To: design team
Subject: kick-off, radio-controlled tracked pickup

Our online toy shop needs a radio-controlled toy pickup truck that runs on two tracks, sold with its pistol-grip transmitter. Buyers are parents of children from eight up. They choose from one photograph, so it should read as a nose-down show truck with a rear wing and a blown engine. Last year's toys came back with cracked fronts, lost battery lids and worn-out drives.

Plan for 100,000 sets a year. The shelf price is $80, and the set with its pack may cost $22 ex works.

**Needs**
- Truck within 350 × 220 × 180 mm, aerial not counted. Set with batteries under 1.5 kg.
- At least 1.5 m/s on a hard floor. Climbs a 20° ramp, turns round in a 500 mm gap and crosses an 8 mm door sill at full speed.
- Runs on our 9.6 V, 700 mAh pack of eight AA cells (102 × 58 × 16 mm, 180 g). Average draw up to 25 W, 15 minutes a charge.
- Transmitter takes a 9 V 6LR61 block, works at 27 MHz and reaches 10 m. The throttle needs no more than 5 N from a finger. Controls centre when released, and the truck stops if the signal is lost.
- Survives a wall at full speed, a drive off a 100 mm step, and a 1 m drop in its mailing carton. The transmitter survives a 1 m fall from the hand.
- Dry floors and yards, with dust and grit.
- A parent can change a worn track without tools.
- EN 71-1 and EN IEC 62115. Battery covers open only with a tool and keep their fasteners.

**Maker**
A toy moulder with a small metal shop. Its moulds take at most three side slides. Assembly is by hand, with screwdrivers and bench presses.

# The design

**What the truck has to push, and what hits it**

I start with 1.17 kg for the truck, the heavy end of my estimate, or about 11.5 N. On a 20° ramp each track must pull 11.5 × sin 20° / 2 = 2 N, plus drag. Turning on the spot is harder. With 228 mm of track on the floor and a friction of 0.8, the scrubbing moment is 0.8 × 11.5 × 0.228 / 4 = 0.52 N·m. Tracks 160 mm apart need 0.52 / 0.16 = 3.3 N each to beat it. A longer or narrower truck would need more pull, so I keep these two lengths.

A wall at 1.76 m/s means 1.8 J. If rubber and structure give 6 mm, that is 300 N on average, and it may all land on one front wheel. A 100 mm step gives 1.15 J. Over 8 mm that is about 145 N, so I take 150 N on one rear wheel. For carton drops and a dropped transmitter I take 100 g: 180 N from the pack and 45 N from the 9 V block. These are working assumptions until we drop real samples.

**Two motors, and no steering gear**

One motor with a clutch for each track would save a motor, but it can't run the tracks in opposite directions, so the truck couldn't turn on the spot. I use two brushed 280-size motors and steer by track speed alone.

Each motor gives 5 mN·m at 12,000 rpm and 25 mN·m stalled. Two spur stages, 10 to 50 teeth and 12 to 60, make 25 to 1. At 80% efficiency the wheel gets 0.1 N·m at 480 rpm, and 0.5 N·m stalled. The wheel moves 28 belt teeth of 7.88 mm a turn, so the speed is 28 × 7.88 × 8 = 1,765 mm/s. Turning on the spot takes 3.3 N × 35 mm = 0.115 N·m, a little over the running point and far from stall.

The motors lie across the truck, so all gears are plain spur gears. Lengthwise motors would need bevels, crown gears or worms. There are 62 mm from the centre plane to a belt: the motor's face is at 36, the gears end near 53 and the outer bearing at 60. The right motor lies behind the axle and the left one ahead of it.

The pinions are brass, pressed on the shafts. The compound gears are PA6 and the output gears acetal. Each output gear, its bearing sleeve and the hexagon that drives the wheel are one moulding, so the drive doesn't depend on the press fit on the steel half axle. Cases and covers are glass-filled nylon, because they hold the bearings and the gear centres.

**Tracks that stay on without a tensioner**

A sprung tensioner would add parts on each side and get in a parent's way. I mould the belt 9.4 mm short instead. Its web is 36 × 3 mm of natural rubber. At 4 MPa it takes 432 N to double its length, so 1.5% of stretch pulls 6.5 N a run. At stall the 14 N pull stretches the tight run by 14 / 432 × 228 = 7.4 mm. That is less than the 9.4 mm built in, so in forward drive the other run stays taut. In reverse the pull also rounds the front wheel and would take 14 / 432 × 295 = 9.6 mm. But a track slips on the floor at about 0.8 × 11.5 / 2 = 4.6 N, so the belt stays taut there too.

Two low rows of teeth mesh with the rear wheel, and a tall middle row runs in a groove in both wheels. The front wheel is smooth. The rear wheel is split at its groove so that each half leaves a mould without slides. The same halves fit left and right, which serves the cost aim.

**Giving way at the back**

With a rigid rear axle, every sill would go straight into the gears and the pack. Springing each wheel separately needs two pivots and two cases. I put both drives in one case that swings on a 4 mm pin, 60 mm ahead of the axle and level with it. Over 10° the axle rises 10.4 mm, while the wheel centres' distance changes by 0.2 mm at most, so the belts don't notice.

One coil spring stands 15 mm behind the pin. Its rate is about 5 N/mm, and 3.6 mm of preload gives 18 N. It softens small bumps only. A hard landing reaches the stop on the deck, 20 mm from the pin, where 150 N at the wheel becomes 150 × 60 / 20 = 450 N. The deck still needs a sum for that.

**Taking the wall at the front**

The front wheels lead, so their axle takes the crash. If the beam held the axle only out to 44 mm from the centre, 300 N at 80 mm would bend a 4 mm wire at 300 × 36 / 6.3 = 1,700 MPa. I carry the beam out in drums that reach into the hollow wheels, to 71.7 mm. The lever falls to 8.3 mm and the stress to about 400 MPa. Peaks will be higher, so the axle is spring wire. At the belt's outer edge the lever is 26.3 mm and the stress 1,250 MPa: wire grade and ABS beam must be worked out for that. Hollow braces lead the blow from the narrow nose into the side walls of the battery tub.

The chassis is one ABS moulding. A folded steel pan would be as strong, but it needs separate bearings, posts and screw bosses, and the cost aim rules those out. The pack goes in from below and the receiver board lies above it, with one 2 mm floor between them. The push bar is polypropylene, which can flex, and its foot closes the nose.

**The look, within three slides**

The body is one ABS shell, raked 7° nose down, with recessed windows. Left, right and front slides form its sides and face, which uses all three. Wing, blower, scoop, exhaust and plated grille are separate pieces, because their colours or undercuts can't come from that mould.

**In the hand**

The transmitter's wheel turns 30° each way and its trigger 15°. Each moves a bronze wiper over pads on the board, and a torsion spring centres it. The spring's rate is 206,000 / (64 × 11.6 × 2.5) = 111 N·mm/rad. With 35° of preload and 15° of travel it makes 97 N·mm. That is 2.9 N at the middle of the finger ring, and 3.9 N if the finger sits only 25 mm from the pivot.

**Leads, assembly and service**

The motor leads leave through the case's hollow arm, with a slack loop over the pivot. The nose switch carries only the gate current of a main transistor, not the motors' 7.6 A at stall. A resettable fuse holds 3 A.

The drive module is built on the bench and pinned to the chassis. The dressed body and the deck go on as one top. Six spigots, 5 mm long, find the chassis before the spring begins to press, 3.6 mm from home, so one person can close it by hand. Wheels and belts follow, then the pack and its door. For repair, undoing six screws from below and the aerial's plug frees the whole top.

**Check against the memo**

- Size: met, 312 × 196 × 160 mm against 350 × 220 × 180, or 205 wide with the charging plug hanging out.
- Mass: estimated at 1.2 to 1.35 kg; to be weighed.
- Batteries: the 9 V block's 17.5 mm has 17.8 mm. The pack's 16 mm has 16.2 mm, so I need its tolerance.
- Speed: 1.76 m/s by calculation; to be tested.
- Ramp: 0.07 N·m a wheel plus drag, against 0.1 running; grip to be tested.
- Turning: sweeps about 370 mm if it pivots midway along the belts; to be tested.
- Sill: to be tested. The front wheels have no spring, so that blow has to be calculated.
- Running time: not shown. 6.7 Wh at 25 W is 16 minutes, but a pack gives less at 2.6 A; its discharge curve comes first, then a test.
- Throttle force: 3.9 N by calculation, before friction; to be tested.
- Radio range at 27 MHz, centring of the controls, stop on lost signal, grit, drive wear, crash, step, carton and hand drops: to be tested.
- Track change: belts stretch on by hand; to be tried with parents.
- Battery covers: met for opening, each with a tongue and a captive screw. Their strength under 180 N and 45 N in a drop isn't worked out yet. The rest of both standards is to be tested.
- Slides: met, three at most, if the body's 0.2 mm deep rear window strips from its mould.
- Cost: not costed; quotes must show the $22. Brushed motors, spur gears, shared wheels and the one-piece chassis serve it. The 27 injection moulds work against it.

Some weak spots stay open. The right motor's housing stands 25 mm behind the belts, so it hits first in reverse and needs a bumper. The gear covers clear the floor by only 7 mm. Lapped joints slow grit but don't seal it out, and the motors' vents are open to dust: they need a screen. A belt moulded too long can't be adjusted, so its length needs a tolerance. A fall from a table onto one rear wheel would exceed my 150 N; axle and pin need checking for it.

design.py (build123d, millimetres) builds the pieces and their assembly, and ends with product, the parts list, where each made piece names the folder of its shop programs. Its other words: bodies: what moves as one, the first standing still; joins: how the copies of a body hold; joints: a tree, each at 0 in the pose drawn; stops: copies that meet at the end of a range; couples: gears, screws, belts and cables; rolls: how it runs on the floor; springs: their two ends; cables: drawn only; order: each copy with the way it comes from, and how far; show: about six seconds of the product at work; along: threaded on before the wire is fixed; beside: lies by the product; window: a spring in windows of both bodies; bends: pressed aside as the other moves; yearly: how many are made in a year; spec: the ratings, loads, sizes and flows of such a product; drives: what moves each axis. Part 1 of 3:

FILE: design.py
"""Radio-controlled tracked toy pickup with its pistol-grip transmitter. x forward, y left, z up; origin on the floor under the rear axle."""

from functools import cache
from math import acos, atan2, cos, degrees, hypot, pi, radians, sin, tan

from build123d import *


SIDES = RIGHT, LEFT = -1, 1
ANY = (-500, 500)  # no limit

# Mouldings and their screws
WALL = 2
DRAFT = 1
FINE_DRAFT = 0.5  # ribs, bosses and bores
SHUT_OFF = 3.5  # edges along which a mould's halves shut on each other
COVE, ROOT = WALL / 2, 0.6  # radii of inside corners: between walls, and at ribs and bosses
PILOT, CLEARANCE, BOSS, HEAD_ROOM = 2.05, 2.9, 5.6, 5.6  # for 2.6 tapping screws
GLASS_PILOT = 2.25  # in glass-filled nylon
LEAD_IN = 0.4
RUNNING = 0.15  # play of a steel shaft in a moulded bore
INSERT_D, INSERT_L, INSERT_BOSS, RETAINER_D, RETAINER_T, RETAINER_WELL = 3.5, 4, 7.6, 4.6, 0.5, 1.5  # for the battery covers' captive M2.5 screws

# Running gear
WHEELBASE = 228
TRACK = 160  # between belt centres
BELT_W, BELT_WEB, BELT_TEETH = 36, 3, 81
BELT_SHORT = 1.5  # it is moulded this much inside the wheels' rims, and so goes on with 9.4 of stretch: 6.5 N a run in 60 Shore A
RIB_H, RIB_W, BELT_RIBS = 1, 2.4, 2 * BELT_TEETH
TOOTH_H, TOOTH_W, TOOTH_ROW = 2, 3, 9  # the two low side rows
LUG_H, LUG_W, LUG_L = 5, 4, 4  # the tall guide row
GROOVE_W, GROOVE_DEPTH = 5, 6
REAR_R, REAR_TEETH = 34, 28
REAR_ROOT = REAR_R - TOOTH_H - 0.2
FRONT_R = 18.5
FRONT_PATH_R = FRONT_R + TOOTH_H  # the idler's lands run between the belt's rows
REAR_Z = REAR_R - BELT_SHORT + BELT_WEB + RIB_H
FRONT_Z = FRONT_PATH_R - BELT_SHORT + BELT_WEB + RIB_H
RIM_LAND = 8.5  # the rear wheel's teeth begin this far from its middle
DISH_Z, HUB_SEAT, HUB_END, HUB_INNER = 12.5, 9.5, 6, -8  # from the belt's middle, outward
WHEEL_SCREW_R, WHEEL_SCREW_AT, WHEEL_SLOT_R, WHEEL_SLOT_AT = 11.5, 45, 20, 105
IDLER_HUB, IDLER_WAIST = (-8, 13), 2.5
WIRE_D = 4  # front axle and pivot pin
WIRE_BORE = WIRE_D + RUNNING
CAP_D, CAP_H, CAP_GRIP, END_PLAY = 7.6, 3.8, 3, 0.3

# Gearing, 25 to 1
MODULE_1, PINION_TEETH, WHEEL_TEETH = 0.6, 10, 50
MODULE_2, SMALL_TEETH, OUTPUT_TEETH = 0.8, 12, 60
SHIFT, BACKLASH = 0.3, 0.06  # profile shift of both pinions; thinning of each tooth
STAGE_1, STAGE_2 = MODULE_1 * (PINION_TEETH + WHEEL_TEETH) / 2, MODULE_2 * (SMALL_TEETH + OUTPUT_TEETH) / 2
# The right motor lies in the finned barrel behind the axle; the left one lies ahead of it, its pinion inside the output gear's rim
COMPOUND_WAY, MOTOR_WAY = {RIGHT: 172, LEFT: 60}, {RIGHT: 144, LEFT: 271}  # directions from axle to compound gear, and on to the motor
COMPOUND_AT = {s: (STAGE_2 * cos(radians(way)), STAGE_2 * sin(radians(way))) for s, way in COMPOUND_WAY.items()}
MOTOR_AT = {s: (COMPOUND_AT[s][0] + STAGE_1 * cos(radians(way)), COMPOUND_AT[s][1] + STAGE_1 * sin(radians(way))) for s, way in MOTOR_WAY.items()}
MOTOR_TURN = {RIGHT: -20, LEFT: -65}  # of its flats
MOTOR_D, MOTOR_FLATS, MOTOR_L, MOTOR_CAP, MOTOR_TABS, MOTOR_BOSS, MOTOR_SHAFT, MOTOR_SHAFT_L = 24.2, 18.3, 30.8, 6, 3.5, 8, 2, 10  # size 280
TAB_OFFSET, MOTOR_SCREW_R, MOTOR_TAP = 8, 8.5, 3  # its face has two M2 holes
SHAFT_KNURL, PINION_L, PINION_LEAD = 2.02, 6.5, 0.2
GEAR_PIN, GEAR_PIN_L = 2.5, 24
AXLE_D, AXLE_TAP, AXLE_DRILLED, AXLE_CHAMFERS = 5, 8, 10, (0.5, 0.3)
SLEEVE_D, HEX_AF = 12, 10

# Gear case; the stations are distances from the centre plane
CRADLE_END, MOTOR_FACE, BULKHEAD, CASE_RIM, COVER_ROOF, COVER_BOSS = 20, 36, 38, 47, 53.7, 60
FIRST_MESH, SECOND_MESH = (39.5, 44.5), (45.5, 52.5)
PINION_Z, GEAR_PIN_Z, AXLE_INNER = 39, 33, 20
AXLE_END = TRACK / 2 + HUB_END
THRUST_PLAY, MOTOR_SCREW_SEAT = 0.25, 37.4
GATE_ROOM = 0.8  # over a gear's pin gate, whose vestige stands up to 0.5
COMPOUND_END, THRUST_COLLAR = COVER_ROOF - GATE_ROOM, 4.4
CASE_R, MOTOR_BARREL, COMPOUND_ROOM, EAR_R = 28.5, 15, {RIGHT: 19.5, LEFT: 18.8}, 4.5
COVER_SCREWS = {side: [top, (-27.5, -15.3), (32, 0)] for side, top in ((RIGHT, (-22, 24.5)), (LEFT, (-4, 30.5)))}
CASE_SCREWS, CASE_SCREW_SEAT, CASE_THREAD = [(12, -12), (-14.5, 17), (-20, -10)], 4, 9
FIN_ANGLES = range(75, 226, 25)
LID_DEPTH = 2.5  # where one half covers what stands out on the other
MOTOR_LEAD, LEAD_CLIP = 1.4, (43, 1)

# Chassis
TUB_X, TUB_W, TUB_Z, RIM_Z = (68.5, 178.5), 33, 26, 52
BAY_X, BAY_W, BAY_DEPTH = (71, 176), 30.5, 17  # for a pack of eight AA cells
TRAY_Z = TUB_Z + BAY_DEPTH + WALL
NOSE_X, NOSE_W, BULKHEAD_X = 210, 22, 206
BRACE_X, BRACE_T = 195, 2.2  # the walls that brace the nose to the tub's corners
BEAM_X, BEAM_W, STRAP_W, DRUM_D, DRUM_END = 238.5, 44, 22, 19, 68
PLATE_W, DRUM_CORE, DRUM_WALL = 61, 13, 2.5
BEAM_END = TRACK / 2 + IDLER_HUB[0] - END_PLAY
CHEEK_X, CHEEK_W, CHEEK_Z, SILL_X = 40, 27, 22, 66.5
DECK_LUGS = [(64.5, 34, CHEEK_W), (100, 37, TUB_W), (156, 37, TUB_W)]  # x, y, and the wall that carries it
DECK_SCREWS = [(x, s * y) for x, y, _ in DECK_LUGS for s in SIDES]
SPIGOT_D, SPIGOT_L, LUG_WALL, LUG_FLOOR = 6, 5, 1.8, 2.6
SPIGOT_Z = RIM_Z - SPIGOT_L
LUG_Z = SPIGOT_Z - LUG_FLOOR
CHARGER_NOSE, HOLSTER_AT, HOLSTER_Z = (11.6, 6), (138, -37.6), 41
BAR_SCREWS = [(203, s * 15) for s in SIDES]
DOOR_SCREW, DOOR_TONGUE, DOOR_RIB = (184, 0), 4, 0.8
DOOR_TAB_W, DOOR_RIB_INSET = 20, 5  # half the root of the door's screw tab; from the bay's ends to the ribs under the pack
SWITCH_AT, SWITCH_EARS, SWITCH_TRAVEL, SWITCH_LEVER, SWITCH_LUGS = (195, 0), 9.5, 4, 3, 4.5
PACK, PACK_X = (102, 58, 16), sum(BAY_X) / 2
LEAD_NOTCH_X = 80
RECEIVER_X, RECEIVER_W, BOARD_T = (78, 160), 23, 1.6
RECEIVER_SCREWS = [(x, s * 19) for x in (82, 156) for s in SIDES]
BOARD_TOP = RIM_Z + BOARD_T
MOTOR_PLUGS, PACK_PLUG = [(114, -7), (114, 11)], (84.5, -6)  # first pins
CHARGE_PLUG, SWITCH_PLUG, AERIAL_PLUG = (90, 20.4), (110, 20.4), (146.5, 20.4)
PLUG_PITCH, SIGNAL_PITCH, PLUG_Z, PLUG_CRIMP = 3.96, 2, (0.8, 13), 6

# Drive module pivot and spring
PIVOT_X, SWING, ARM_R, ARM_W, ARM_LAND = 60, 10, 7, 24.2, 20
BUMP_X = 40  # where the deck's boom stops the arm
ARM_TOP = round((RIM_Z - REAR_Z) * cos(radians(SWING)) - (PIVOT_X - BUMP_X) * sin(radians(SWING)) + 0.1, 1)
SPRING_X, SPRING_D, SPRING_WIRE, SPRING_COILS, SPRING_FREE, SPRING_TOP, SPRING_PEG = 45, 9.6, 1.2, 6, 23.2, 68, 7
LOWER_PEG, UPPER_PEG = 5, 8
SPRING_L = SPRING_TOP - REAR_Z - ARM_TOP

# Deck
DECK_Z, HOOD_X, HOOD_W, BOOM_X, BOOM_W, BOOM_EDGE = 62, (72, 163), 27.5, 35.2, 14, 81
STEP_X, STEP_W, STEP_Z = (93, 122), 48, 60.5
SOCKET_AT, SOCKET_Z, SOCKET_LEADS = (80, -37.5), 65, 4.6
SOCKET_BACK, SOCKET_MOUTH, SOCKET_DEPTH, PLUG_BACK = 3.6, 11.5, 6, 16.5  # from its eye; the plug has 8 of room before the belt
CHARGE_NOTCH_X, AERIAL_NOTCH, TAG_WAY = 90.5, (9.5, 84), 5.4  # the aerial lead's tag passes through the bed

# Body, in its own raked frame
RAKE, BODY_Z = 7, 100
BODY_PLANE = Plane.XY.offset(BODY_Z).rotated((0, RAKE, 0))
TAIL_X, FACE_X, SEAT_Z = -29, 192, -6  # SEAT_Z: where it lies on the deck
# x, half width, shoulder height, crown
BODY_ROWS = [(-31, 45.6, 20.5, 0.3), (0, 46.4, 20.7, 0.3), (30, 46.5, 21, 0.3), (60, 46.5, 21.3, 0.4), (95, 46.5, 22, 1.2), (130, 46.5, 23, 2), (155, 46.3, 22.4, 2),
             (172, 45.9, 21.5, 2), (184, 45.2, 20.1, 1.9), (194, 44.2, 17, 1.5)]
CREASE_Z, BULGE_W = 9, 24
CAB_FOOT, CAB_ROOF = (18, 58.5, 134, 44), (50.5, 62.5, 104, 36)  # height, rear, front, half width
SCREEN_BOW = 4
REAR_ARCH = [(-12, -13), (-3.5, 0, 8), (32, 0, 10), (46, -20)]
FRONT_ARCH = [(129.5, -20), (139, 5, 9), (174, 5, 9), (184.5, -9)]
TAIL_SKIRT, SILL_Z, NOSE_SKIRT, FLARE_W = -11, -18, -7, 48.5
SIDE_WINDOWS = [[(65, 25, 1), (74, 25, 1), (73, 44.5, 1.5), (67, 44.5, 1.5)], [(78, 25, 1.5), (104, 25, 1), (101.5, 44.5, 1), (77, 44.5, 2.5)], [(106, 25, 0.6), (121.5, 25, 0.6), (104, 41.5, 0.6)]]
DOOR_SEAMS, ROOF_SEAM, BONNET_SEAM, SEAM_W, SEAM_DEPTH = (75.5, 126), 74, 37, 1, 0.35
BED_X, BED_W, BED_Z = (TAIL_X + 2.4, 57), 38.5, 4
BED_POSTS = [(52, s * 7.5) for s in SIDES]
BONNET_POSTS = [(155, s * 13) for s in SIDES]
PLINTH_Z, BLOWER_H, SCOOP_H = 25.5, 11, 9
BLOWER_X, SCOOP_X, SCOOP_W = (148, 177), (141, 180), 12.5
BLOWER_SCREW, SCOOP_PEG_X, SCOOP_PEG_Y = (167, 0), 157, 4.5
GRILLE_SCREWS, GRILLE_PEGS = [(s * 21, -3.2) for s in SIDES], [(s * 33, 7) for s in SIDES]  # across, up
STACK_X, STACK_Y, STACK_PEGS, MUFFLER = 52, 54.5, (-6, 6), (-15, 34)
PEG, TRIM_WALL, MUFFLER_SECTION, STACK_PIPE = 3, 1.6, (20, 13), 8
STAY_Y, STAY_POST, STAY_FOOT, STAY_TOP, STAY_KNEE = 33, -22, 7, 37, (-6, 31)
STAY_PEGS, STAY_PEG = (-14, -1), 2.2
STAY_SCREWS = [(x, s * STAY_Y) for x in (STAY_POST, STAY_FOOT) for s in SIDES]
WING_SPAN, WING_NOSE, WING_CHORD, WING_SLOPE, WING_T = 151, (0, 33.5), 58.5, 20, 2.6
WHIP_SCREW, WHIP_SEAT, WHIP_WIRE, WHIP_HOOK, BED_LEAD_HOLE = (17, 0), 8, 1, 10, (31, 0)
WHIP_BENDS = [("FEED", 2.5), ("BEND", 180 + WHIP_HOOK, 2.1), ("FEED", 5), ("TURN", 90), ("BEND", 90 - RAKE, 2.5), ("FEED", 190), ("BEND", 190, 2.5), ("FEED", 5)]
TAG_T = 0.3

# Push bar: across, height, and x
BAR_X, BAR_Z, BAR_D, BAR_W, UPRIGHT_Y = 216, 93.5, 6, 49, 27
SKID = [(38, 220), (RIM_Z, 212), (61, 209), (78, 208)]  # height and x of its back
SKID_W, BAR_FOOT, GUSSET_Y = 42, 2.6, (-19.5, -6.5, 6.5, 19.5)
UPRIGHT_BACK = [*SKID, (BAR_Z - 2.5, BAR_X - 2), (BAR_Z, BAR_X)]
HOOP, HOOP_R = [(UPRIGHT_Y, 66), (BAR_W - 6, 73), (BAR_W, BAR_Z)], 6

# Transmitter, in its own frame: it lies on its back, origin under the steering wheel
TX_AT, TX_TURN = (104, -220.5), 41
TX_WALL, SEAM_Z, HEAD_Z, GRIP_Z, TOE_Z, COLLAR_Z, KNOB_Z = 1.8, 11, 26, 19.6, 24, 36, 53
NECK_R, FACET = 17.4, (-19.5, 20.5)  # the facet over the grip: y at the face, z at the edge
KNOB_SKIRT = COLLAR_Z + 0.3
TX_HEAD = [(69.5, 24, 4), (-40, 24, 3), (-44.5, -2, 20), (-44, -17, 3), (-31, -17, 3), (-25, -22, 4), (18, -22, 4), (24, -17, 3), (66, -17, 3)]
TX_GRIP = [(13.5, -16), (-23.5, -16), (-35.5, -90, 14), (-47, -96, 2.5), (-47, -101.5, 2.5), (36.5, -101.5, 2.5), (36.5, -95.5, 2.5), (0.8, -95.5, 8), (5.4, -62, 8), (14.5, -55, 2.5), (10.1, -47, 4)]
TX_TOE = (19, 36.5, -101.5, -94)
TX_SCREWS = [(-36.5, -9.5), (61.5, 16.5), (59.5, -9.5), (-30.5, -94)]
TX_BOARD, TX_BOARD_Z = (-23, 55, -14, 20), 5.2
TX_BOARD_TOP = TX_BOARD_Z + BOARD_T
TRIGGER_AT, KNOB_THROW, TRIGGER_THROW = (33, -7.5), 30, 15
TX_BOARD_SCREWS = [(-19, -10), (50, 15), TRIGGER_AT]
TX_SWITCH_AT = (-32, 8)
TX_PLUGS = {"aerial": (-13.5, -9.5), "switch": (-6, -9.5), "battery": (3.5, -9.5)}  # first pins; the mouths face the grip
PLUG_KEEPER = 8.7  # from a header's pins to the rib behind its plug
TX_SWITCH_POLES = 3  # the middle one is empty, so that the switch's and the battery's plug can't be swapped
TX_TRIMMER = (-18, -2)
ROD_AT, ROD_D, ROD_L, ROD_FLAT, ROD_HOLE, ROD_EYE = (-31, -1), 3, 164, 9, 4, 2.7
ROD_TAG_TURN = 55
BAY_AT, BAY_TURN = (-16.5, -90), -8
BAY_PLANE = Plane(origin=BAY_AT).rotated((0, 0, BAY_TURN))
BLOCK_W, BLOCK_D, BLOCK_H, BLOCK_CASE, BLOCK_PITCH = 26.5, 17.5, 48.5, 46.2, 12.7  # IEC 6LR61
PARTITION_Y, PARTITION_T, PARTITION_Z, LID_SCREW, LID_NOTCH = 52.6, 1.6, 16.8, (0, 59), 6
PADDLE_Z, PADDLE_L, PADDLE_W, POST_Y, HUB_D, HUB_TOP, POST_TOP = (10.5, 12.5), 14.3, 6.5, 10.2, 10, 16.6, 18.9
JOURNAL_D, KEY_W, KEY_Z, SOCKET_FLOOR, ROTOR_SEAT = 8.8, 1.6, (COLLAR_Z + 1, COLLAR_Z + 5), COLLAR_Z, COLLAR_Z - 2
SPOKES, STOP_R, STOP_RIB, STOP_H = (30, 150, 270), (14.4, 16.4), 2, 4
TRIGGER_STEM, ANCHOR_Y = 3.65, 17
COIL_R, COIL_WIRE, COIL_Z, COIL_LEG, COIL_PRELOAD = 5.8, 1, 13.1, 20, 35
COIL_TURNS, COIL_PITCH = 2.5, 1.2
COIL_RISE = COIL_TURNS * COIL_PITCH
COIL_BENDS = [("FEED", COIL_LEG), ("BEND", round(360 * COIL_TURNS), COIL_R, COIL_PITCH), ("FEED", COIL_LEG)]
RING_AT, RING = (3.5, -33.5), (24, 26)  # the trigger's finger ring, from its pivot
WIPER_T, WIPER_W, WIPER_FINGER, WIPER_BASE, WIPER_FORK, WIPER_HOLE, WIPER_REACH = 0.15, 8, 2, 6.4, 5.6, 2.3, 11.8
WIPER_BENDS = [("FEED", WIPER_BASE), ("BEND", -23, 0.5), ("FEED", 8.8), ("BEND", 58, 0.6), ("FEED", 1.4)]
CONTACT_T, CONTACT_W, CONTACT_SLIT, CONTACT_LEG, CONTACT_R = 0.2, 6.5, 1.5, 14.1, 1.2
CONTACT_FORK, CONTACT_EYE_X, CONTACT_EYE = 12.5, 9, 1.6
CONTACT_PRELOAD = 20  # degrees that the leaf stands further open when free: 2.5 at its ridge, for blocks of 46.5 to 48.5
CONTACT_BENDS = [("FEED", CONTACT_LEG), ("BEND", 169, CONTACT_R), ("FEED", 6.8), ("BEND", 45, CONTACT_R), ("FEED", 2)]


# Outlines. Each is a function of how far it is grown, so that walls and drafts follow it.
def polygon(*corners):
    """Through corners (x, y) or (x, y, radius)."""
    points = [Vector(c[0], c[1]) for c in corners]
    hand = 1 if sum(a.cross(b).Z for a, b in zip(points, points[1:] + points[:1])) > 0 else -1

    def wire(grow=0):
        turns = []
        for k, corner in enumerate(corners):
            come, go = (points[k] - points[k - 1]).normalized(), (points[(k + 1) % len(points)] - points[k]).normalized()
            tip = points[k] + (come + go).cross(Vector(0, 0, hand)) * (grow / (1 + come.dot(go)))
            bend = atan2(come.cross(go).Z, come.dot(go))
            radius = max(corner[2] + (grow if bend * hand > 0 else -grow), 0.3) if corner[2:] and corner[2] else 0
            leg = radius * tan(abs(bend) / 2)
            turns.append((tip - come * leg, tip + (go - come).normalized() * (hypot(leg, radius) - radius), tip + go * leg, radius))
        edges = []
        for (start, middle, end, radius), after in zip(turns, turns[1:] + turns[:1]):
            edges += [Edge.make_three_point_arc(start, middle, end)] if radius else []
            edges.append(Edge.make_line(end, after[0]))
        return Wire(edges)
    return wire


def rect(x0, x1, y0, y1, radius=0):
    return polygon((x0, y0, radius), (x1, y0, radius), (x1, y1, radius), (x0, y1, radius))


def bar(a, b, width):
    side = (Vector(b) - Vector(a)).normalized().cross(Vector(0, 0, width / 2))
    return polygon(*[(p.X, p.Y) for p in (Vector(a) + side, Vector(b) + side, Vector(b) - side, Vector(a) - side)])


def hull(*circles):
    """A band round circles (x, y, radius), taken anticlockwise."""
    def wire(grow=0):
        pairs = list(zip(circles, circles[1:] + circles[:1]))
        ways = [atan2(b[1] - a[1], b[0] - a[0]) - acos((a[2] - b[2]) / hypot(b[0] - a[0], b[1] - a[1])) for a, b in pairs]
        on = lambda c, way: Vector(c[0] + (c[2] + grow) * cos(way), c[1] + (c[2] + grow) * sin(way))
        edges = []
        for k, (a, b) in enumerate(pairs):
            middle = ways[k - 1] + (ways[k] - ways[k - 1]) % (2 * pi) / 2
            edges += [Edge.make_three_point_arc(on(a, ways[k - 1]), on(a, middle), on(a, ways[k])), Edge.make_line(on(a, ways[k]), on(b, ways[k]))]
        return Wire(edges)
    return wire


def polar(radius, angle):
    return radius * cos(radians(angle)), radius * sin(radians(angle))


def hexagon(across_flats):
    return polygon(*[polar(across_flats / 2 / cos(pi / 6), a) for a in range(0, 360, 60)])


def involute(module, teeth, shift):
    """A 20 degree spur gear with a tooth on +x."""
    pitch = module * teeth / 2
    base, root, tip = pitch * cos(radians(20)), pitch + module * (shift - 1.25), pitch + module * (shift + 1)
    unwind = lambda r: tan(acos(base / r)) - acos(base / r)
    half = lambda r: degrees((module * (pi / 2 + 2 * shift * tan(radians(20))) - BACKLASH) / (2 * pitch) + unwind(pitch) - unwind(max(r, base)))
    foot = max(root, base)
    radii = [foot, (foot + tip) / 2, tip]
    edges = []
    for k in range(teeth):
        at = 360 * k / teeth
        rise, fall = [polar(r, at - half(r)) for r in radii], [polar(r, at + half(r)) for r in radii[::-1]]
        gap = [fall[-1], polar(root, at + half(root)), polar(root, at + 360 / teeth - half(root)), polar(foot, at + 360 / teeth - half(foot))]
        gap = gap if root < base else gap[1:3]
        edges += [Edge.make_three_point_arc(*rise), Edge.make_line(rise[-1], fall[0]), Edge.make_three_point_arc(*fall), *map(Edge.make_line, gap, gap[1:])]
    return Face(Wire(edges))


# Features. Each works on the part that is being built.
def pad(shape, z0, z1, draft=DRAFT, grow=0, on=Plane.XY, mode=Mode.ADD):
    """The outline at z0, extruded to z1 and narrowing on the way."""
    first = Face(on.offset(z0) * shape(grow))
    if not draft:
        return extrude(first, abs(z1 - z0), dir=on.z_dir * (z1 - z0), mode=mode)
    return loft([first, Face(on.offset(z1) * shape(grow - abs(z1 - z0) * tan(radians(draft))))], ruled=True, mode=mode)


def pocket(shape, z0, z1, draft=DRAFT, grow=0, on=Plane.XY):
    return pad(shape, z0, z1, draft, grow, on, Mode.SUBTRACT)


def spun(profile, on=Plane.XY, mode=Mode.ADD):
    """A profile of (r, z) or (r, z, radius), revolved about z."""
    return revolve(Face(on.location * (Plane.XZ * polygon(*profile)())), Axis(on.origin, on.z_dir), mode=mode)


def bosses(spots, d, z0, z1, draft=FINE_DRAFT, on=Plane.XY, mode=Mode.ADD):
    """Round posts, d across at z0 and narrowing toward z1."""
    high, way = abs(z1 - z0), on.z_dir * (z1 - z0)
    feet = [Plane(on.from_local_coords((x, y, z0)), on.x_dir, way) for x, y in spots]
    add([Solid.make_cone(d / 2, d / 2 - high * tan(radians(draft)), high, foot) if draft else Solid.make_cylinder(d / 2, high, foot) for foot in feet], mode=mode)


def holes(spots, d, z0, z1, draft=0, on=Plane.XY, lead=0):
    """Holes from their mouth at z0 to z1, with a lead-in chamfer if asked."""
    bosses(spots, d, z0, z1, draft, on, Mode.SUBTRACT)
    if lead:
        bosses(spots, d + 2 * lead, z0, z0 + (lead + 0.2) * (1 if z1 > z0 else -1), 45, on, Mode.SUBTRACT)


def pilots(spots, z0, z1, on=Plane.XY, d=PILOT):
    """Cored holes for tapping screws."""
    holes(spots, d, z0, z1, FINE_DRAFT, on, LEAD_IN)


def insert_seat(spot, face, way, on=Plane.XY):
    """Behind the face that a cover lies on: a well for the screw's retainer, then the hole of a heat-set insert."""
    floor = face + way * RETAINER_WELL
    holes([spot], RETAINER_D + 0.6, face, floor, on=on)
    holes([spot], INSERT_D, floor, floor + way * (INSERT_L + 1.5), on=on)


def round_inside(part, radius, x=ANY, y=ANY, z=ANY):
    """Fillets the sharp inside corners that lie within these limits; those of y hold on both sides."""
    within = lambda p: all(min(span) - 0.01 < v < max(span) + 0.01 for v, span in zip((p.X, abs(p.Y), p.Z), (x, y, z)))
    sides = {}
    for face in part.faces():
        for edge in face.edges():
            if all(within(vertex) for vertex in edge.vertices()) and edge.length > 0.01 and within(edge @ 0.5):
                sides.setdefault(edge, []).append(face.normal_at(edge @ 0.5))
    fillet([edge for edge, normals in sides.items() if normals[0].cross(normals[-1]).dot(edge % 0.5) < -0.5], radius)


def coved_pocket(shape, z0, z1, draft=DRAFT, grow=0, radius=COVE):
    """A pocket whose walls meet its floor in a radius."""
    with BuildPart() as room:
        pad(shape, z0, z1, draft, grow)
        fillet(room.edges().group_by(Axis.Z)[-1 if z1 > z0 else 0], radius)
    add(room.part, mode=Mode.SUBTRACT)


def rooted_bosses(spots, d, z0, z1, draft=FINE_DRAFT, radius=ROOT, on=Plane.XY):
    """Round posts that stand on the level z0, with a radius at their root."""
    high, toe = abs(z1 - z0), d / 2 + radius + 0.1
    for x, y in spots:
        spun([(0, -0.2), (toe, -0.2), (toe, 0), (d / 2, 0, radius), (d / 2 - high * tan(radians(draft)), high), (0, high)], Plane(on.from_local_coords((x, y, z0)), on.x_dir, on.z_dir * (z1 - z0)))


@cache
def rounded_pad(corners, z0, z1, radius, draft=DRAFT, grow=0):
    """A drafted block whose far edges are rounded."""
    with BuildPart() as block:
        pad(polygon(*corners), z0, z1, draft, grow)
        fillet(block.edges().group_by(Axis.Z)[-1 if z1 > z0 else 0], radius)
    return block.part


def box_corners(x0, x1, y0, y1, radius):
    return (x0, y0, radius), (x1, y0, radius), (x1, y1, radius), (x0, y1, radius)


def wire_path(bends, start=(0, 0, 0), heading=(1, 0, 0), toward=(0, 1, 0)):
    """The centre line that a wire bender makes of FEED length, TURN angle and BEND angle, radius, pitch."""
    at, heading, toward, edges = Vector(start), Vector(heading), Vector(toward), []
    for word, amount, *more in bends:
        if word == "FEED":
            edges.append(Edge.make_line(at, at + heading * amount))
            at = edges[-1] @ 1
        elif word == "TURN":
            toward = toward.rotate(Axis((0, 0, 0), heading), amount)
        else:
            centre, normal = at + toward * more[0], heading.cross(toward)
            rise = more[1] / 360 if more[1:] else 0
            spot = lambda a: centre - toward.rotate(Axis((0, 0, 0), normal), a) * more[0] + normal * rise * a
            turned = [v.rotate(Axis((0, 0, 0), normal), amount) for v in (heading, toward)]
            step = 90 if rise else amount  # a coil is drawn in quarter turns
            edges += [Edge.make_three_point_arc(spot(a), spot(a + step / 2), spot(a + step)) for a in range(0, amount, step)]
            at, (heading, toward) = spot(amount), turned
    return Wire(edges)


def bent_wire(path, d, mode=Mode.ADD):
    return sweep(Face(Wire.make_circle(d / 2, Plane(path @ 0, z_dir=path % 0))), path, mode=mode)


def strip_section(bends, t):
    """The section of a strip whose underside starts at the origin along +x; BEND has its inside radius, and folds up if positive."""
    at, way, lower, upper = Vector(), 0, [], []
    up = lambda angle: Vector(polar(1, angle + 90))
    for word, amount, *radius in bends:
        if word == "FEED":
            end = at + Vector(polar(amount, way))
            lower.append(Edge.make_line(at, end))
            upper.append(Edge.make_line(at + up(way) * t, end + up(way) * t))
        else:
            arm = radius[0] + t if amount > 0 else -radius[0]
            centre = at + up(way) * arm
            for edges, r in ((lower, arm), (upper, arm - t)):
                edges.append(Edge.make_three_point_arc(*[centre - up(way + amount * f) * r for f in (0, 0.5, 1)]))
            way += amount
            end = centre - up(way) * arm
        at = end
    return Face(Wire([*lower, Edge.make_line(at, at + up(way) * t), *upper, Edge.make_line((0, t), (0, 0))]))


# Running gear. Wheels and belt are built about z, which points outward.
def belt_path(grow=0):
    return hull((0, 0, REAR_R), (WHEELBASE, FRONT_Z - REAR_Z, FRONT_PATH_R))(grow - BELT_SHORT)


def belt_spots(count):
    """Even steps round the belt's inner face, from the rearmost point; local y points inward."""
    middle = belt_path(BELT_WEB / 2)
    first = middle.param_at_point((BELT_SHORT - REAR_R - BELT_WEB / 2, 0))
    steps = [(first + k / count) % 1 for k in range(count)]
    return [Location(middle @ s, degrees(atan2((middle % s).Y, (middle % s).X))) * Pos(0, BELT_WEB / 2) for s in steps]


def make_belt():
    def row(count, root, tip, foot, top):
        tooth = Face(polygon((-root / 2, foot), (root / 2, foot), (tip / 2, top), (-tip / 2, top))())
        return [spot * tooth for spot in belt_spots(count)]

    with BuildPart() as belt:
        with BuildSketch():
            add(Face(belt_path(BELT_WEB), [belt_path()]))
            add(row(BELT_RIBS, RIB_W + 0.4, RIB_W - 0.4, 0.3 - BELT_WEB, -BELT_WEB - RIB_H))  # tread ribs
        extrude(amount=BELT_W / 2, both=True)
        side_teeth = row(BELT_TEETH, TOOTH_W, TOOTH_W - 0.8, -0.3, TOOTH_H)
        rows = [Solid.extrude(Pos(0, 0, z) * tooth, (0, 0, TOOTH_ROW)) for z in (-BELT_W / 2, BELT_W / 2 - TOOTH_ROW) for tooth in side_teeth]
        lugs = [Solid.extrude(Pos(0, 0, -LUG_W / 2) * lug, (0, 0, LUG_W)) for lug in row(BELT_TEETH, LUG_L, LUG_L / 2, -0.3, LUG_H)]
        add(rows + lugs)
    return belt.part


def rear_wheel_teeth(way):
    """The pockets between them take the belt's side rows; one lies at the rearmost point."""
    tooth = pad(polygon((REAR_ROOT - 0.6, -2), (REAR_R - 0.2, -1.5), (REAR_R - 0.2, 1.5), (REAR_ROOT - 0.6, 2)), way * (RIM_LAND - 0.5), way * BELT_W / 2, FINE_DRAFT, mode=Mode.PRIVATE)
    with PolarLocations(0, REAR_TEETH, 180 / REAR_TEETH):
        add(tooth)


def wheel_spots(radius, angle):
    return [polar(radius, angle + a) for a in (0, 120, 240)]


def make_rear_wheel_outer():
    edge, wall, root = BELT_W / 2, GROOVE_W / 2, REAR_ROOT
    with BuildPart() as wheel:
        spun([(30.6, wall), (REAR_R, wall), (REAR_R - 0.12, RIM_LAND), (root, RIM_LAND), (root - 0.1, edge), (29.9, edge), (29.2, DISH_Z, COVE), (7.5, DISH_Z, COVE), (6.5, DISH_Z + 1),
              (4, DISH_Z + 1), (3.8, HUB_SEAT, ROOT), (1.7, HUB_SEAT), (1.7, HUB_INNER), (7.4, HUB_INNER), (7.6, DISH_Z - WALL, COVE), (30.2, DISH_Z - WALL, COVE)])
        rear_wheel_teeth(1)
        pad(bar(polar(7, WHEEL_SLOT_AT), polar(9, WHEEL_SLOT_AT), 1.8), DISH_Z - WALL, HUB_INNER + 2, FINE_DRAFT)  # key that lines up the two rows of teeth
        pocket(hexagon(HEX_AF + 0.2), HUB_INNER, HUB_END, FINE_DRAFT)
        pocket(hexagon(HEX_AF + 1), HUB_INNER, HUB_INNER + 0.6, 45)
        for a, b in zip(wheel_spots(WHEEL_SLOT_R - 3, WHEEL_SLOT_AT), wheel_spots(WHEEL_SLOT_R + 3, WHEEL_SLOT_AT)):
            pocket(hull((*a, 1.5), (*b, 1.9)), DISH_Z, DISH_Z - WALL, 0)
        holes(wheel_spots(WHEEL_SCREW_R, WHEEL_SCREW_AT), CLEARANCE, DISH_Z, DISH_Z - WALL)
        for s in SIDES:
            holes(wheel_spots(WHEEL_SLOT_R + 1, WHEEL_SCREW_AT + s * 17), 2.6, DISH_Z, DISH_Z - WALL)
    return wheel.part


def make_rear_wheel_inner():
    edge, wall, root, floor = BELT_W / 2, GROOVE_W / 2, REAR_ROOT, REAR_R - GROOVE_DEPTH
    with BuildPart() as wheel:
        spun([(7.6, -wall), (floor - 1.6, -wall, COVE), (floor - 1.5, 5), (floor - 0.1, 5), (floor, -wall), (REAR_R, -wall), (REAR_R - 0.12, -RIM_LAND), (root, -RIM_LAND), (root - 0.1, -edge),
              (29.9, -edge), (29.7, -wall - WALL, COVE), (7.6, -wall - WALL)])
        rear_wheel_teeth(-1)
        rooted_bosses(wheel_spots(WHEEL_SCREW_R, WHEEL_SCREW_AT), BOSS, -wall, DISH_Z - WALL)
        pilots(wheel_spots(WHEEL_SCREW_R, WHEEL_SCREW_AT), DISH_Z - WALL, -wall - 0.5)
        pocket(bar(polar(7, WHEEL_SLOT_AT), polar(9.2, WHEEL_SLOT_AT), 1.9), -wall, -wall - WALL, 0)  # keyway
    return wheel.part


def make_front_wheel():
    edge, wall, floor, (inner, outer) = BELT_W / 2, GROOVE_W / 2, FRONT_PATH_R - GROOVE_DEPTH, IDLER_HUB
    with BuildPart() as wheel:
        tread = [(FRONT_R, edge, 0.5), (FRONT_R, RIM_LAND), (FRONT_PATH_R, RIM_LAND - 0.2), (FRONT_PATH_R, wall + 0.2), (floor, wall)]
        spun([*tread, *[(r, -z, *rest) for r, z, *rest in tread[::-1]], (16.4, -edge), (16.2, -4.6), (12.2, -4.5),
              (12, 4.3), (4, 9.3), (3.8, inner), (0, inner), (0, outer), (4.4, outer), (4.8, 11.2), (12.8, 6.2), (16.2, 6.2), (16.4, edge)])
        for end in IDLER_HUB:
            holes([(0, 0)], WIRE_BORE + 0.18, end, IDLER_WAIST, FINE_DRAFT, lead=LEAD_IN)
        for a, b in zip(wheel_spots(7.5, 15), wheel_spots(10, 15)):
            pocket(hull((*a, 1), (*b, 1.2)), outer, 3, 0)
    return wheel.part


FRONT_AXLE_L = TRACK + 2 * (IDLER_HUB[1] + END_PLAY + CAP_GRIP)
PIVOT_PIN_L = 2 * (CHEEK_W + CAP_GRIP)


def cut_wire(length):
    with BuildPart() as wire:
        Cylinder(WIRE_D / 2, length)
        chamfer(wire.edges().filter_by(GeomType.CIRCLE), 0.5)
    return wire.part


def make_front_axle():
    return cut_wire(FRONT_AXLE_L)


def make_pivot_pin():
    return cut_wire(PIVOT_PIN_L)


def make_axle_cap():
    with BuildPart() as cap:
        spun([(WIRE_D / 2 - 0.04, 0), (CAP_D / 2, 0), (CAP_D / 2, 1), (2.9, 1), (2.9, CAP_H, 1.5), (0, CAP_H), (0, CAP_H - 0.4), (2.3, CAP_H - 0.4, 1), (2.3, 1), (WIRE_D / 2 - 0.04, 1)])
    return cap.part


# Drive module. Both halves are drawn with x forward, y up and z outward from the centre plane; the left one is then turned over.
def case_outline(side):
    axle, compound = (0, 0, CASE_R), (*COMPOUND_AT[side], COMPOUND_ROOM[side])
    top, rear, front = [(*at, EAR_R) for at in COVER_SCREWS[side]]
    return hull(*([axle, (*MOTOR_AT[side], MOTOR_BARREL), compound] if side == RIGHT else [compound, top, axle]), rear, axle, front)


CASE = {s: case_outline(s) for s in SIDES}
ARM = hull((PIVOT_X, 0, ARM_R), (52, ARM_TOP - 3, 3), (15, ARM_TOP - 3, 3), (15, 3 - ARM_R, 3))
CASE_DRAFT = 0.7
CASE_TAPER = CASE_RIM * tan(radians(CASE_DRAFT))
WIRE_SLOT_X = (51, 56)


def motor_screws(side):
    return [tuple(Vector(MOTOR_AT[side]) + Vector(polar(s * MOTOR_SCREW_R, MOTOR_TURN[side])))[:2] for s in SIDES]


def case_openings(side):
    """The way out for the motor leads, and the vents over the motor."""
    centre, r = (MOTOR_AT[side], MOTOR_BARREL) if side == RIGHT else (COMPOUND_AT[side], COMPOUND_ROOM[side])
    angles = [angle + FIN_ANGLES.step / 2 for angle in FIN_ANGLES[1:-1]] if side == RIGHT else range(25, 116, 18)
    # their edges lean so that core and cavity can shut
    vents = [pad(rect(r - 3.1, r + 1.5, -1.3, 1.3), 0, 10, SHUT_OFF, on=Plane(origin=centre).rotated((0, 0, angle)), mode=Mode.PRIVATE) for angle in angles]
    return [pad(rect(*WIRE_SLOT_X, ARM_TOP - 5.5, ARM_TOP + 1), 0, 4, SHUT_OFF, mode=Mode.PRIVATE), *vents]


def gear_case(side):
    """One half, with the motor room toward the centre and the gear room outward."""
    motor, compound, outline = MOTOR_AT[side], COMPOUND_AT[side], CASE[side]
    cradle = Plane(origin=motor).rotated((0, 0, MOTOR_TURN[side]))
    with BuildPart() as case:
        pad(outline, 0, CASE_RIM, CASE_DRAFT)
        pad(ARM, 0, ARM_W, CASE_DRAFT)
        round_inside(case, COVE)
        pad(CASE[-side], 0, LID_DEPTH + WALL, CASE_DRAFT, -0.1)  # lid over what stands out on the other half
        round_inside(case, COVE, z=(LID_DEPTH + WALL, LID_DEPTH + WALL))
        for angle in FIN_ANGLES if side == RIGHT else ():  # cooling fins over the motor
            pad(rect(MOTOR_BARREL - 1.5, MOTOR_BARREL + 3.2, -1.3, 1.3), 0, CASE_RIM - 2.5, CASE_DRAFT, on=Plane(origin=motor).rotated((0, 0, angle)))
        if side == RIGHT:
            round_inside(case, ROOT, x=(motor[0] - 20, motor[0] + 8))
        spun([(0, ARM_TOP - 1), (SPRING_PEG / 2, ARM_TOP - 1), (SPRING_PEG / 2, ARM_TOP + LOWER_PEG - 1.5), (2.5, ARM_TOP + LOWER_PEG), (0, ARM_TOP + LOWER_PEG)],
             Plane((SPRING_X, 0, 0), (1, 0, 0), (0, 1, 0)))
        split(bisect_by=Plane.XY)
        coved_pocket(outline, 0, MOTOR_FACE, CASE_DRAFT, -WALL)
        coved_pocket(CASE[-side], 0, LID_DEPTH, CASE_DRAFT, -WALL - 0.1)
        coved_pocket(ARM, 0, ARM_W - WALL, CASE_DRAFT, -WALL, ROOT)
        coved_pocket(outline, CASE_RIM, BULKHEAD, CASE_DRAFT, -WALL - CASE_TAPER)
        for s in SIDES:  # cradle for the motor's flats
            pad(rect(-9, 8, s * (MOTOR_FLATS / 2 + 0.05), s * (MOTOR_FLATS / 2 + 1.8)), MOTOR_FACE, CRADLE_END, CASE_DRAFT, on=cradle)
        pad(rect(MOTOR_D / 2 + 0.05, MOTOR_D / 2 + 1.8, -2, 2), MOTOR_FACE, CRADLE_END, CASE_DRAFT, on=cradle)
        holes([motor], MOTOR_BOSS + 0.1, MOTOR_FACE, BULKHEAD, lead=0.3)
        holes(motor_screws(side), 2.3, MOTOR_FACE, BULKHEAD)
        holes(motor_screws(side), 4.4, BULKHEAD, MOTOR_SCREW_SEAT)
        x, y = LEAD_CLIP  # a slotted rib that holds this half's two leads
        pad(rect(x - 0.8, x + 0.8, 1 - ARM_R, ARM_TOP - 1), ARM_W - WALL, 0, FINE_DRAFT)
        pocket(rect(x - 2, x + 2, y - MOTOR_LEAD / 2 - 0.03, y + MOTOR_LEAD / 2 + 0.03), 0, 3.6, FINE_DRAFT)
        rooted_bosses([(0, 0)], AXLE_D + 4, MOTOR_FACE, AXLE_INNER, CASE_DRAFT)
        holes([(0, 0)], AXLE_D + 0.55, BULKHEAD, AXLE_INNER + 3, CASE_DRAFT, lead=LEAD_IN)
        holes([(0, 0)], AXLE_D + RUNNING, AXLE_INNER + 3, AXLE_INNER)
        rooted_bosses([compound], BOSS, MOTOR_FACE, GEAR_PIN_Z - 1.5)
        holes([compound], GEAR_PIN + 0.1, BULKHEAD, GEAR_PIN_Z, lead=0.3)
        rooted_bosses([(PIVOT_X, 0)], WIRE_D + 3.4, ARM_W - WALL, 0, CASE_DRAFT)
        holes([(PIVOT_X, 0)], WIRE_BORE, ARM_W, ARM_LAND, lead=LEAD_IN)
        holes([(PIVOT_X, 0)], WIRE_BORE + 0.55, 0, ARM_LAND, CASE_DRAFT)
        bosses(COVER_SCREWS[side], BOSS + 0.2, BULKHEAD, CASE_RIM, CASE_DRAFT)
        pilots(COVER_SCREWS[side], CASE_RIM, BULKHEAD, d=GLASS_PILOT)
        rooted_bosses(CASE_SCREWS, 9.4, MOTOR_FACE, 0, CASE_DRAFT)
        if side == LEFT:
            bosses(CASE_SCREWS, BOSS, 0, -1.5)  # spigots
            holes(CASE_SCREWS, HEAD_ROOM + 0.6, BULKHEAD, CASE_THREAD, CASE_DRAFT)
            pilots(CASE_SCREWS, -1.5, CASE_THREAD, d=GLASS_PILOT)
        else:
            holes(CASE_SCREWS, HEAD_ROOM + 0.6, BULKHEAD, CASE_SCREW_SEAT, CASE_DRAFT)
            holes(CASE_SCREWS, BOSS + 0.2, 0, 1.7)
            holes(CASE_SCREWS, CLEARANCE, 0, CASE_SCREW_SEAT)
        add(case_openings(side), mode=Mode.SUBTRACT)
    return case.part


def make_gear_case_right():
    return gear_case(RIGHT)


def make_gear_case_left():
    return mirror(gear_case(LEFT), Plane.XY)


def gear_cover(side):
    top, roof, compound, collar = CASE_RIM + WALL, COVER_ROOF + WALL, [COMPOUND_AT[side]], COMPOUND_END + THRUST_PLAY
    with BuildPart() as cover:
        pad(CASE[side], CASE_RIM - 2, top, grow=1.4 - CASE_TAPER)
        for angle in FIN_ANGLES if side == RIGHT else ():
            pad(rect(MOTOR_BARREL, MOTOR_BARREL + 2.8, -0.9, 0.9), CASE_RIM - 2, top - 0.3, on=Plane(origin=MOTOR_AT[side]).rotated((0, 0, angle)))
        bosses([(0, 0)], 55.6, top, roof, DRAFT)
        bosses(compound, 18, top, roof, DRAFT)
        round_inside(cover, ROOT, z=(top, top))
        rooted_bosses([(0, 0)], SLEEVE_D + 4.2, roof, COVER_BOSS, DRAFT, COVE)
        rooted_bosses(compound, BOSS, roof, GEAR_PIN_Z + GEAR_PIN_L + 1.9, DRAFT)
        pocket(CASE[side], CASE_RIM - 2, CASE_RIM, grow=0.2 - CASE_TAPER)  # laps over the case
        holes([(0, 0)], 51.8, CASE_RIM, COVER_ROOF, DRAFT)
        holes(compound, 14.2, CASE_RIM, COVER_ROOF, DRAFT)
        round_inside(cover, COVE, z=(COVER_ROOF, COVER_ROOF))
        bosses(compound, THRUST_COLLAR, COVER_ROOF, collar)  # takes the compound gear's thrust, inside its gate
        holes([(0, 0)], SLEEVE_D + 0.2, COVER_ROOF, COVER_BOSS, FINE_DRAFT, lead=LEAD_IN)
        holes(compound, GEAR_PIN + 0.1, collar, GEAR_PIN_Z + GEAR_PIN_L + 0.4, lead=0.3)
        holes(COVER_SCREWS[side], CLEARANCE, CASE_RIM, top)
    return cover.part


def make_gear_cover_right():
    return gear_cover(RIGHT)


def make_gear_cover_left():
    return mirror(gear_cover(LEFT), Plane.XY)


def make_pinion():
    with BuildPart() as pinion:
        extrude(involute(MODULE_1, PINION_TEETH, SHIFT), PINION_L, dir=(0, 0, 1))
        holes([(0, 0)], MOTOR_SHAFT, 0, PINION_L, lead=PINION_LEAD)
    return pinion.part


HUB_Z = (BULKHEAD + THRUST_PLAY, COVER_ROOF - THRUST_PLAY)  # the thrust faces against case and cover


def make_compound_gear():
    low, high = FIRST_MESH
    with BuildPart() as gear:
        extrude(Pos(0, 0, low) * involute(MODULE_1, WHEEL_TEETH, -SHIFT), high - low, dir=(0, 0, 1))
        extrude(Pos(0, 0, high) * involute(MODULE_2, SMALL_TEETH, SHIFT), SECOND_MESH[1] - high, dir=(0, 0, 1))
        holes([(0, 0)], 24.6, low, high - WALL, 2)  # cored to an even wall
        bosses([(0, 0)], 6.2, high - WALL, HUB_Z[0])
        bosses([(0, 0)], 7.8, SECOND_MESH[1], COMPOUND_END)
        for end in (HUB_Z[0], COMPOUND_END):
            holes([(0, 0)], GEAR_PIN + RUNNING + 0.08, end, sum(HUB_Z) / 2, FINE_DRAFT, lead=0.3)
    return gear.part


KNURL_Z, HEX_END = (44.5, 52), AXLE_END - GATE_ROOM


def make_output_gear():
    (low, high), hex_from = SECOND_MESH, TRACK / 2 + HUB_INNER
    web = (low + high) / 2
    with BuildPart() as gear:
        extrude(Pos(0, 0, low) * involute(MODULE_2, OUTPUT_TEETH, -SHIFT), high - low, dir=(0, 0, 1))
        holes([(0, 0)], 41.4, low, web - 1.2, 2)
        holes([(0, 0)], 41.4, high, web + 1.2, 2)
        bosses([(0, 0)], 10.4, web - 1.2, HUB_Z[0])
        bosses([(0, 0)], SLEEVE_D, web + 1.2, hex_from - 0.5)  # runs in the cover
        for angle in range(0, 360, 60):  # ribs that carry the outer thrust
            pad(bar(polar(5, angle), polar(8.5, angle), 1.6), web + 1.2, HUB_Z[1])
        pad(hexagon(HEX_AF), hex_from - 0.5, HEX_END, FINE_DRAFT)
        holes([(0, 0)], AXLE_D + 0.2, HUB_Z[0], KNURL_Z[0], DRAFT, lead=LEAD_IN)
        holes([(0, 0)], AXLE_D - 0.05, *KNURL_Z)
        holes([(0, 0)], AXLE_D + 0.7, HEX_END, KNURL_Z[1], FINE_DRAFT)
    return gear.part


def make_half_axle():
    # Knurled under the gear, tapped M3 for the wheel
    r, (inner, outer), floor = AXLE_D / 2, AXLE_CHAMFERS, AXLE_END - AXLE_DRILLED
    with BuildPart() as axle:
        spun([(0, AXLE_INNER), (r - inner, AXLE_INNER), (r, AXLE_INNER + inner), (r, AXLE_END - outer), (r - outer, AXLE_END), (1.25, AXLE_END), (1.25, floor), (0, floor - 0.75)])
        holes([(0, 0)], 3, AXLE_END, AXLE_END - AXLE_TAP)
    return axle.part


def make_motor():
    with BuildPart() as motor:
        for inset, top, length in ((0, 0, MOTOR_L - MOTOR_CAP), (1, MOTOR_CAP - MOTOR_L, MOTOR_CAP)):  # can, end cap
            with BuildSketch(Plane.XY.offset(top)):
                Circle((MOTOR_D - inset) / 2)
                Rectangle(MOTOR_D + 1, MOTOR_FLATS - inset, mode=Mode.INTERSECT)
            extrude(amount=-length)
        fillet(motor.faces().sort_by(Axis.Z)[-1].edges(), 0.9)
        bosses([(0, 0)], MOTOR_BOSS, 0, 2, 0)
        bosses([(0, 0)], MOTOR_BOSS, -MOTOR_L, -MOTOR_L - MOTOR_TABS / 2, 0)  # rear bearing
        holes([(0, 0)], MOTOR_SHAFT + 0.04, 2, -3)
        holes([(s * MOTOR_SCREW_R, 0) for s in SIDES], 2, 0, -MOTOR_TAP - 0.5)
        for s in SIDES:  # terminals
            pad(rect(s * TAB_OFFSET - 0.2, s * TAB_OFFSET + 0.2, -1.2, 1.2), -MOTOR_L, -MOTOR_L - MOTOR_TABS, 0)
    return motor.part


def make_motor_shaft():
    with BuildPart() as shaft:
        bosses([(0, 0)], MOTOR_SHAFT, -2.9, 3, 0)
        bosses([(0, 0)], SHAFT_KNURL, 3, MOTOR_SHAFT_L, 0)
        chamfer(shaft.edges().group_by(Axis.Z)[-1], 0.2)
    return shaft.part


def make_suppressor():
    # a ceramic disc whose legs reach the motor's terminals
    with BuildPart() as capacitor:
        pad(hull((-0.3, -9.8, 2), (0.3, -9.8, 2)), -1, 1, 0)
        for s in SIDES:
            bent_wire(wire_path([("FEED", 6.6), ("BEND", 90, 2), ("FEED", TAB_OFFSET - 3.5)], (s * TAB_OFFSET, -1.2, 0), (0, -1, 0), (-s, 0, 0)), 0.5)
    return capacitor.part


def make_suspension_spring():
    with BuildPart() as spring:
        spun(box_corners(SPRING_D / 2 - SPRING_WIRE, SPRING_D / 2, 0, SPRING_L, 0))
    return spring.part


# Chassis
TUB = rect(*TUB_X, -TUB_W, TUB_W, 2.5)
REBOUND_Z = REAR_Z - ARM_R  # the arm lies on the wall between the cheeks

CHEEK_SLOPE = polygon((CHEEK_X - 60, REBOUND_Z), (CHEEK_X + 4, REBOUND_Z), (PIVOT_X - 5, RIM_Z), (PIVOT_X - 5, RIM_Z + 60), (CHEEK_X - 60, RIM_Z + 60))
CHEEK_ROOM = rect(CHEEK_X + 2.3, TUB_X[0] + 0.55, -ARM_W - 0.45, ARM_W + 0.45, 1.4)
NOSE_PARTING = Plane((BULKHEAD_X, 0, TUB_Z), (1, 0, -1), (1, 0, 1))  # runs down the nose's flanks, which are drafted both ways from it
SILL_TOP = TUB_Z - WALL - 0.1  # the door's tongue lies on it


def axle_plane(side, x=WHEELBASE, z=FRONT_Z):
    """z runs outward along a cross axle."""
    return Plane((x, 0, z), (1, 0, 0), (0, side, 0))


def lug_outline(x, y, wall, side):
    """The pocket of a lug on the chassis's side, which takes a spigot of the deck."""
    r = SPIGOT_D / 2 + 0.2
    return polygon((x - r, side * wall), (x + r, side * wall), (x + r, side * (y + r), r - 0.1), (x - r, side * (y + r), r - 0.1))


LUGS = [lug_outline(*lug, s) for lug in DECK_LUGS for s in SIDES]
HOLSTER = rect(*[at + s * (size / 2 + 0.25) for at, size in zip(HOLSTER_AT, CHARGER_NOSE) for s in SIDES], 1)


def axle_bay(y0, y1, way):
    """A length of the front axle's way, narrowing up or down: the mould's halves shut on each other at its ends."""
    reach = DRUM_D / 2 + 1
    return pad(rect(WHEELBASE - reach, WHEELBASE + reach, y0, y1), FRONT_Z - way * reach, FRONT_Z + way * reach, SHUT_OFF, reach * tan(radians(SHUT_OFF)), mode=Mode.PRIVATE)


def drum_rooms():
    """The hollows of the beam's drums, open below, and the ways into them for the axle."""
    def arch(half, top):
        low = FRONT_Z - DRUM_D / 2 - 1
        return polygon((WHEELBASE - half - 0.15, low), (WHEELBASE + half + 0.15, low), (WHEELBASE + half, top, half - 0.1), (WHEELBASE - half, top, half - 0.1))

    rooms = []
    for s in SIDES:
        room = pad(arch(DRUM_CORE / 2, FRONT_Z + DRUM_D / 2 - WALL), -s * BEAM_W, -s * DRUM_END, 0, on=Plane.XZ, mode=Mode.PRIVATE)
        rooms.append(room & pad(rect(WHEELBASE - 10, WHEELBASE + 10, s * (BEAM_W + WALL), s * (DRUM_END - DRUM_WALL + 0.2)), FRONT_Z - 12, FRONT_Z + 12, mode=Mode.PRIVATE))
        rooms.append(pad(arch(WIRE_BORE / 2, FRONT_Z + WIRE_BORE / 2), 0, -s * DRUM_END, 0, on=Plane.XZ, mode=Mode.PRIVATE) & axle_bay(s * (BEAM_W - 0.8), s * (BEAM_W + 4), 1))
    return rooms


def nose_block():
    """The nose, and the bulkhead that drops from it to the front beam."""
    rear, low = TUB_X[1] - 3, FRONT_Z - WALL / 2
    with BuildPart() as nose:
        pad(polygon((rear, RIM_Z), (rear, TUB_Z), (BULKHEAD_X, TUB_Z, COVE), (BULKHEAD_X + 0.1, low), (NOSE_X, low), (NOSE_X - 0.3, RIM_Z)), -TUB_W, TUB_W, 0, on=Plane.XZ)
        lower, upper = (pad(rect(-60, 60, -NOSE_W, NOSE_W), 0, s * 30, 0.75, on=NOSE_PARTING, mode=Mode.PRIVATE) for s in SIDES)
        add(lower + upper, mode=Mode.INTERSECT)
    return nose.part
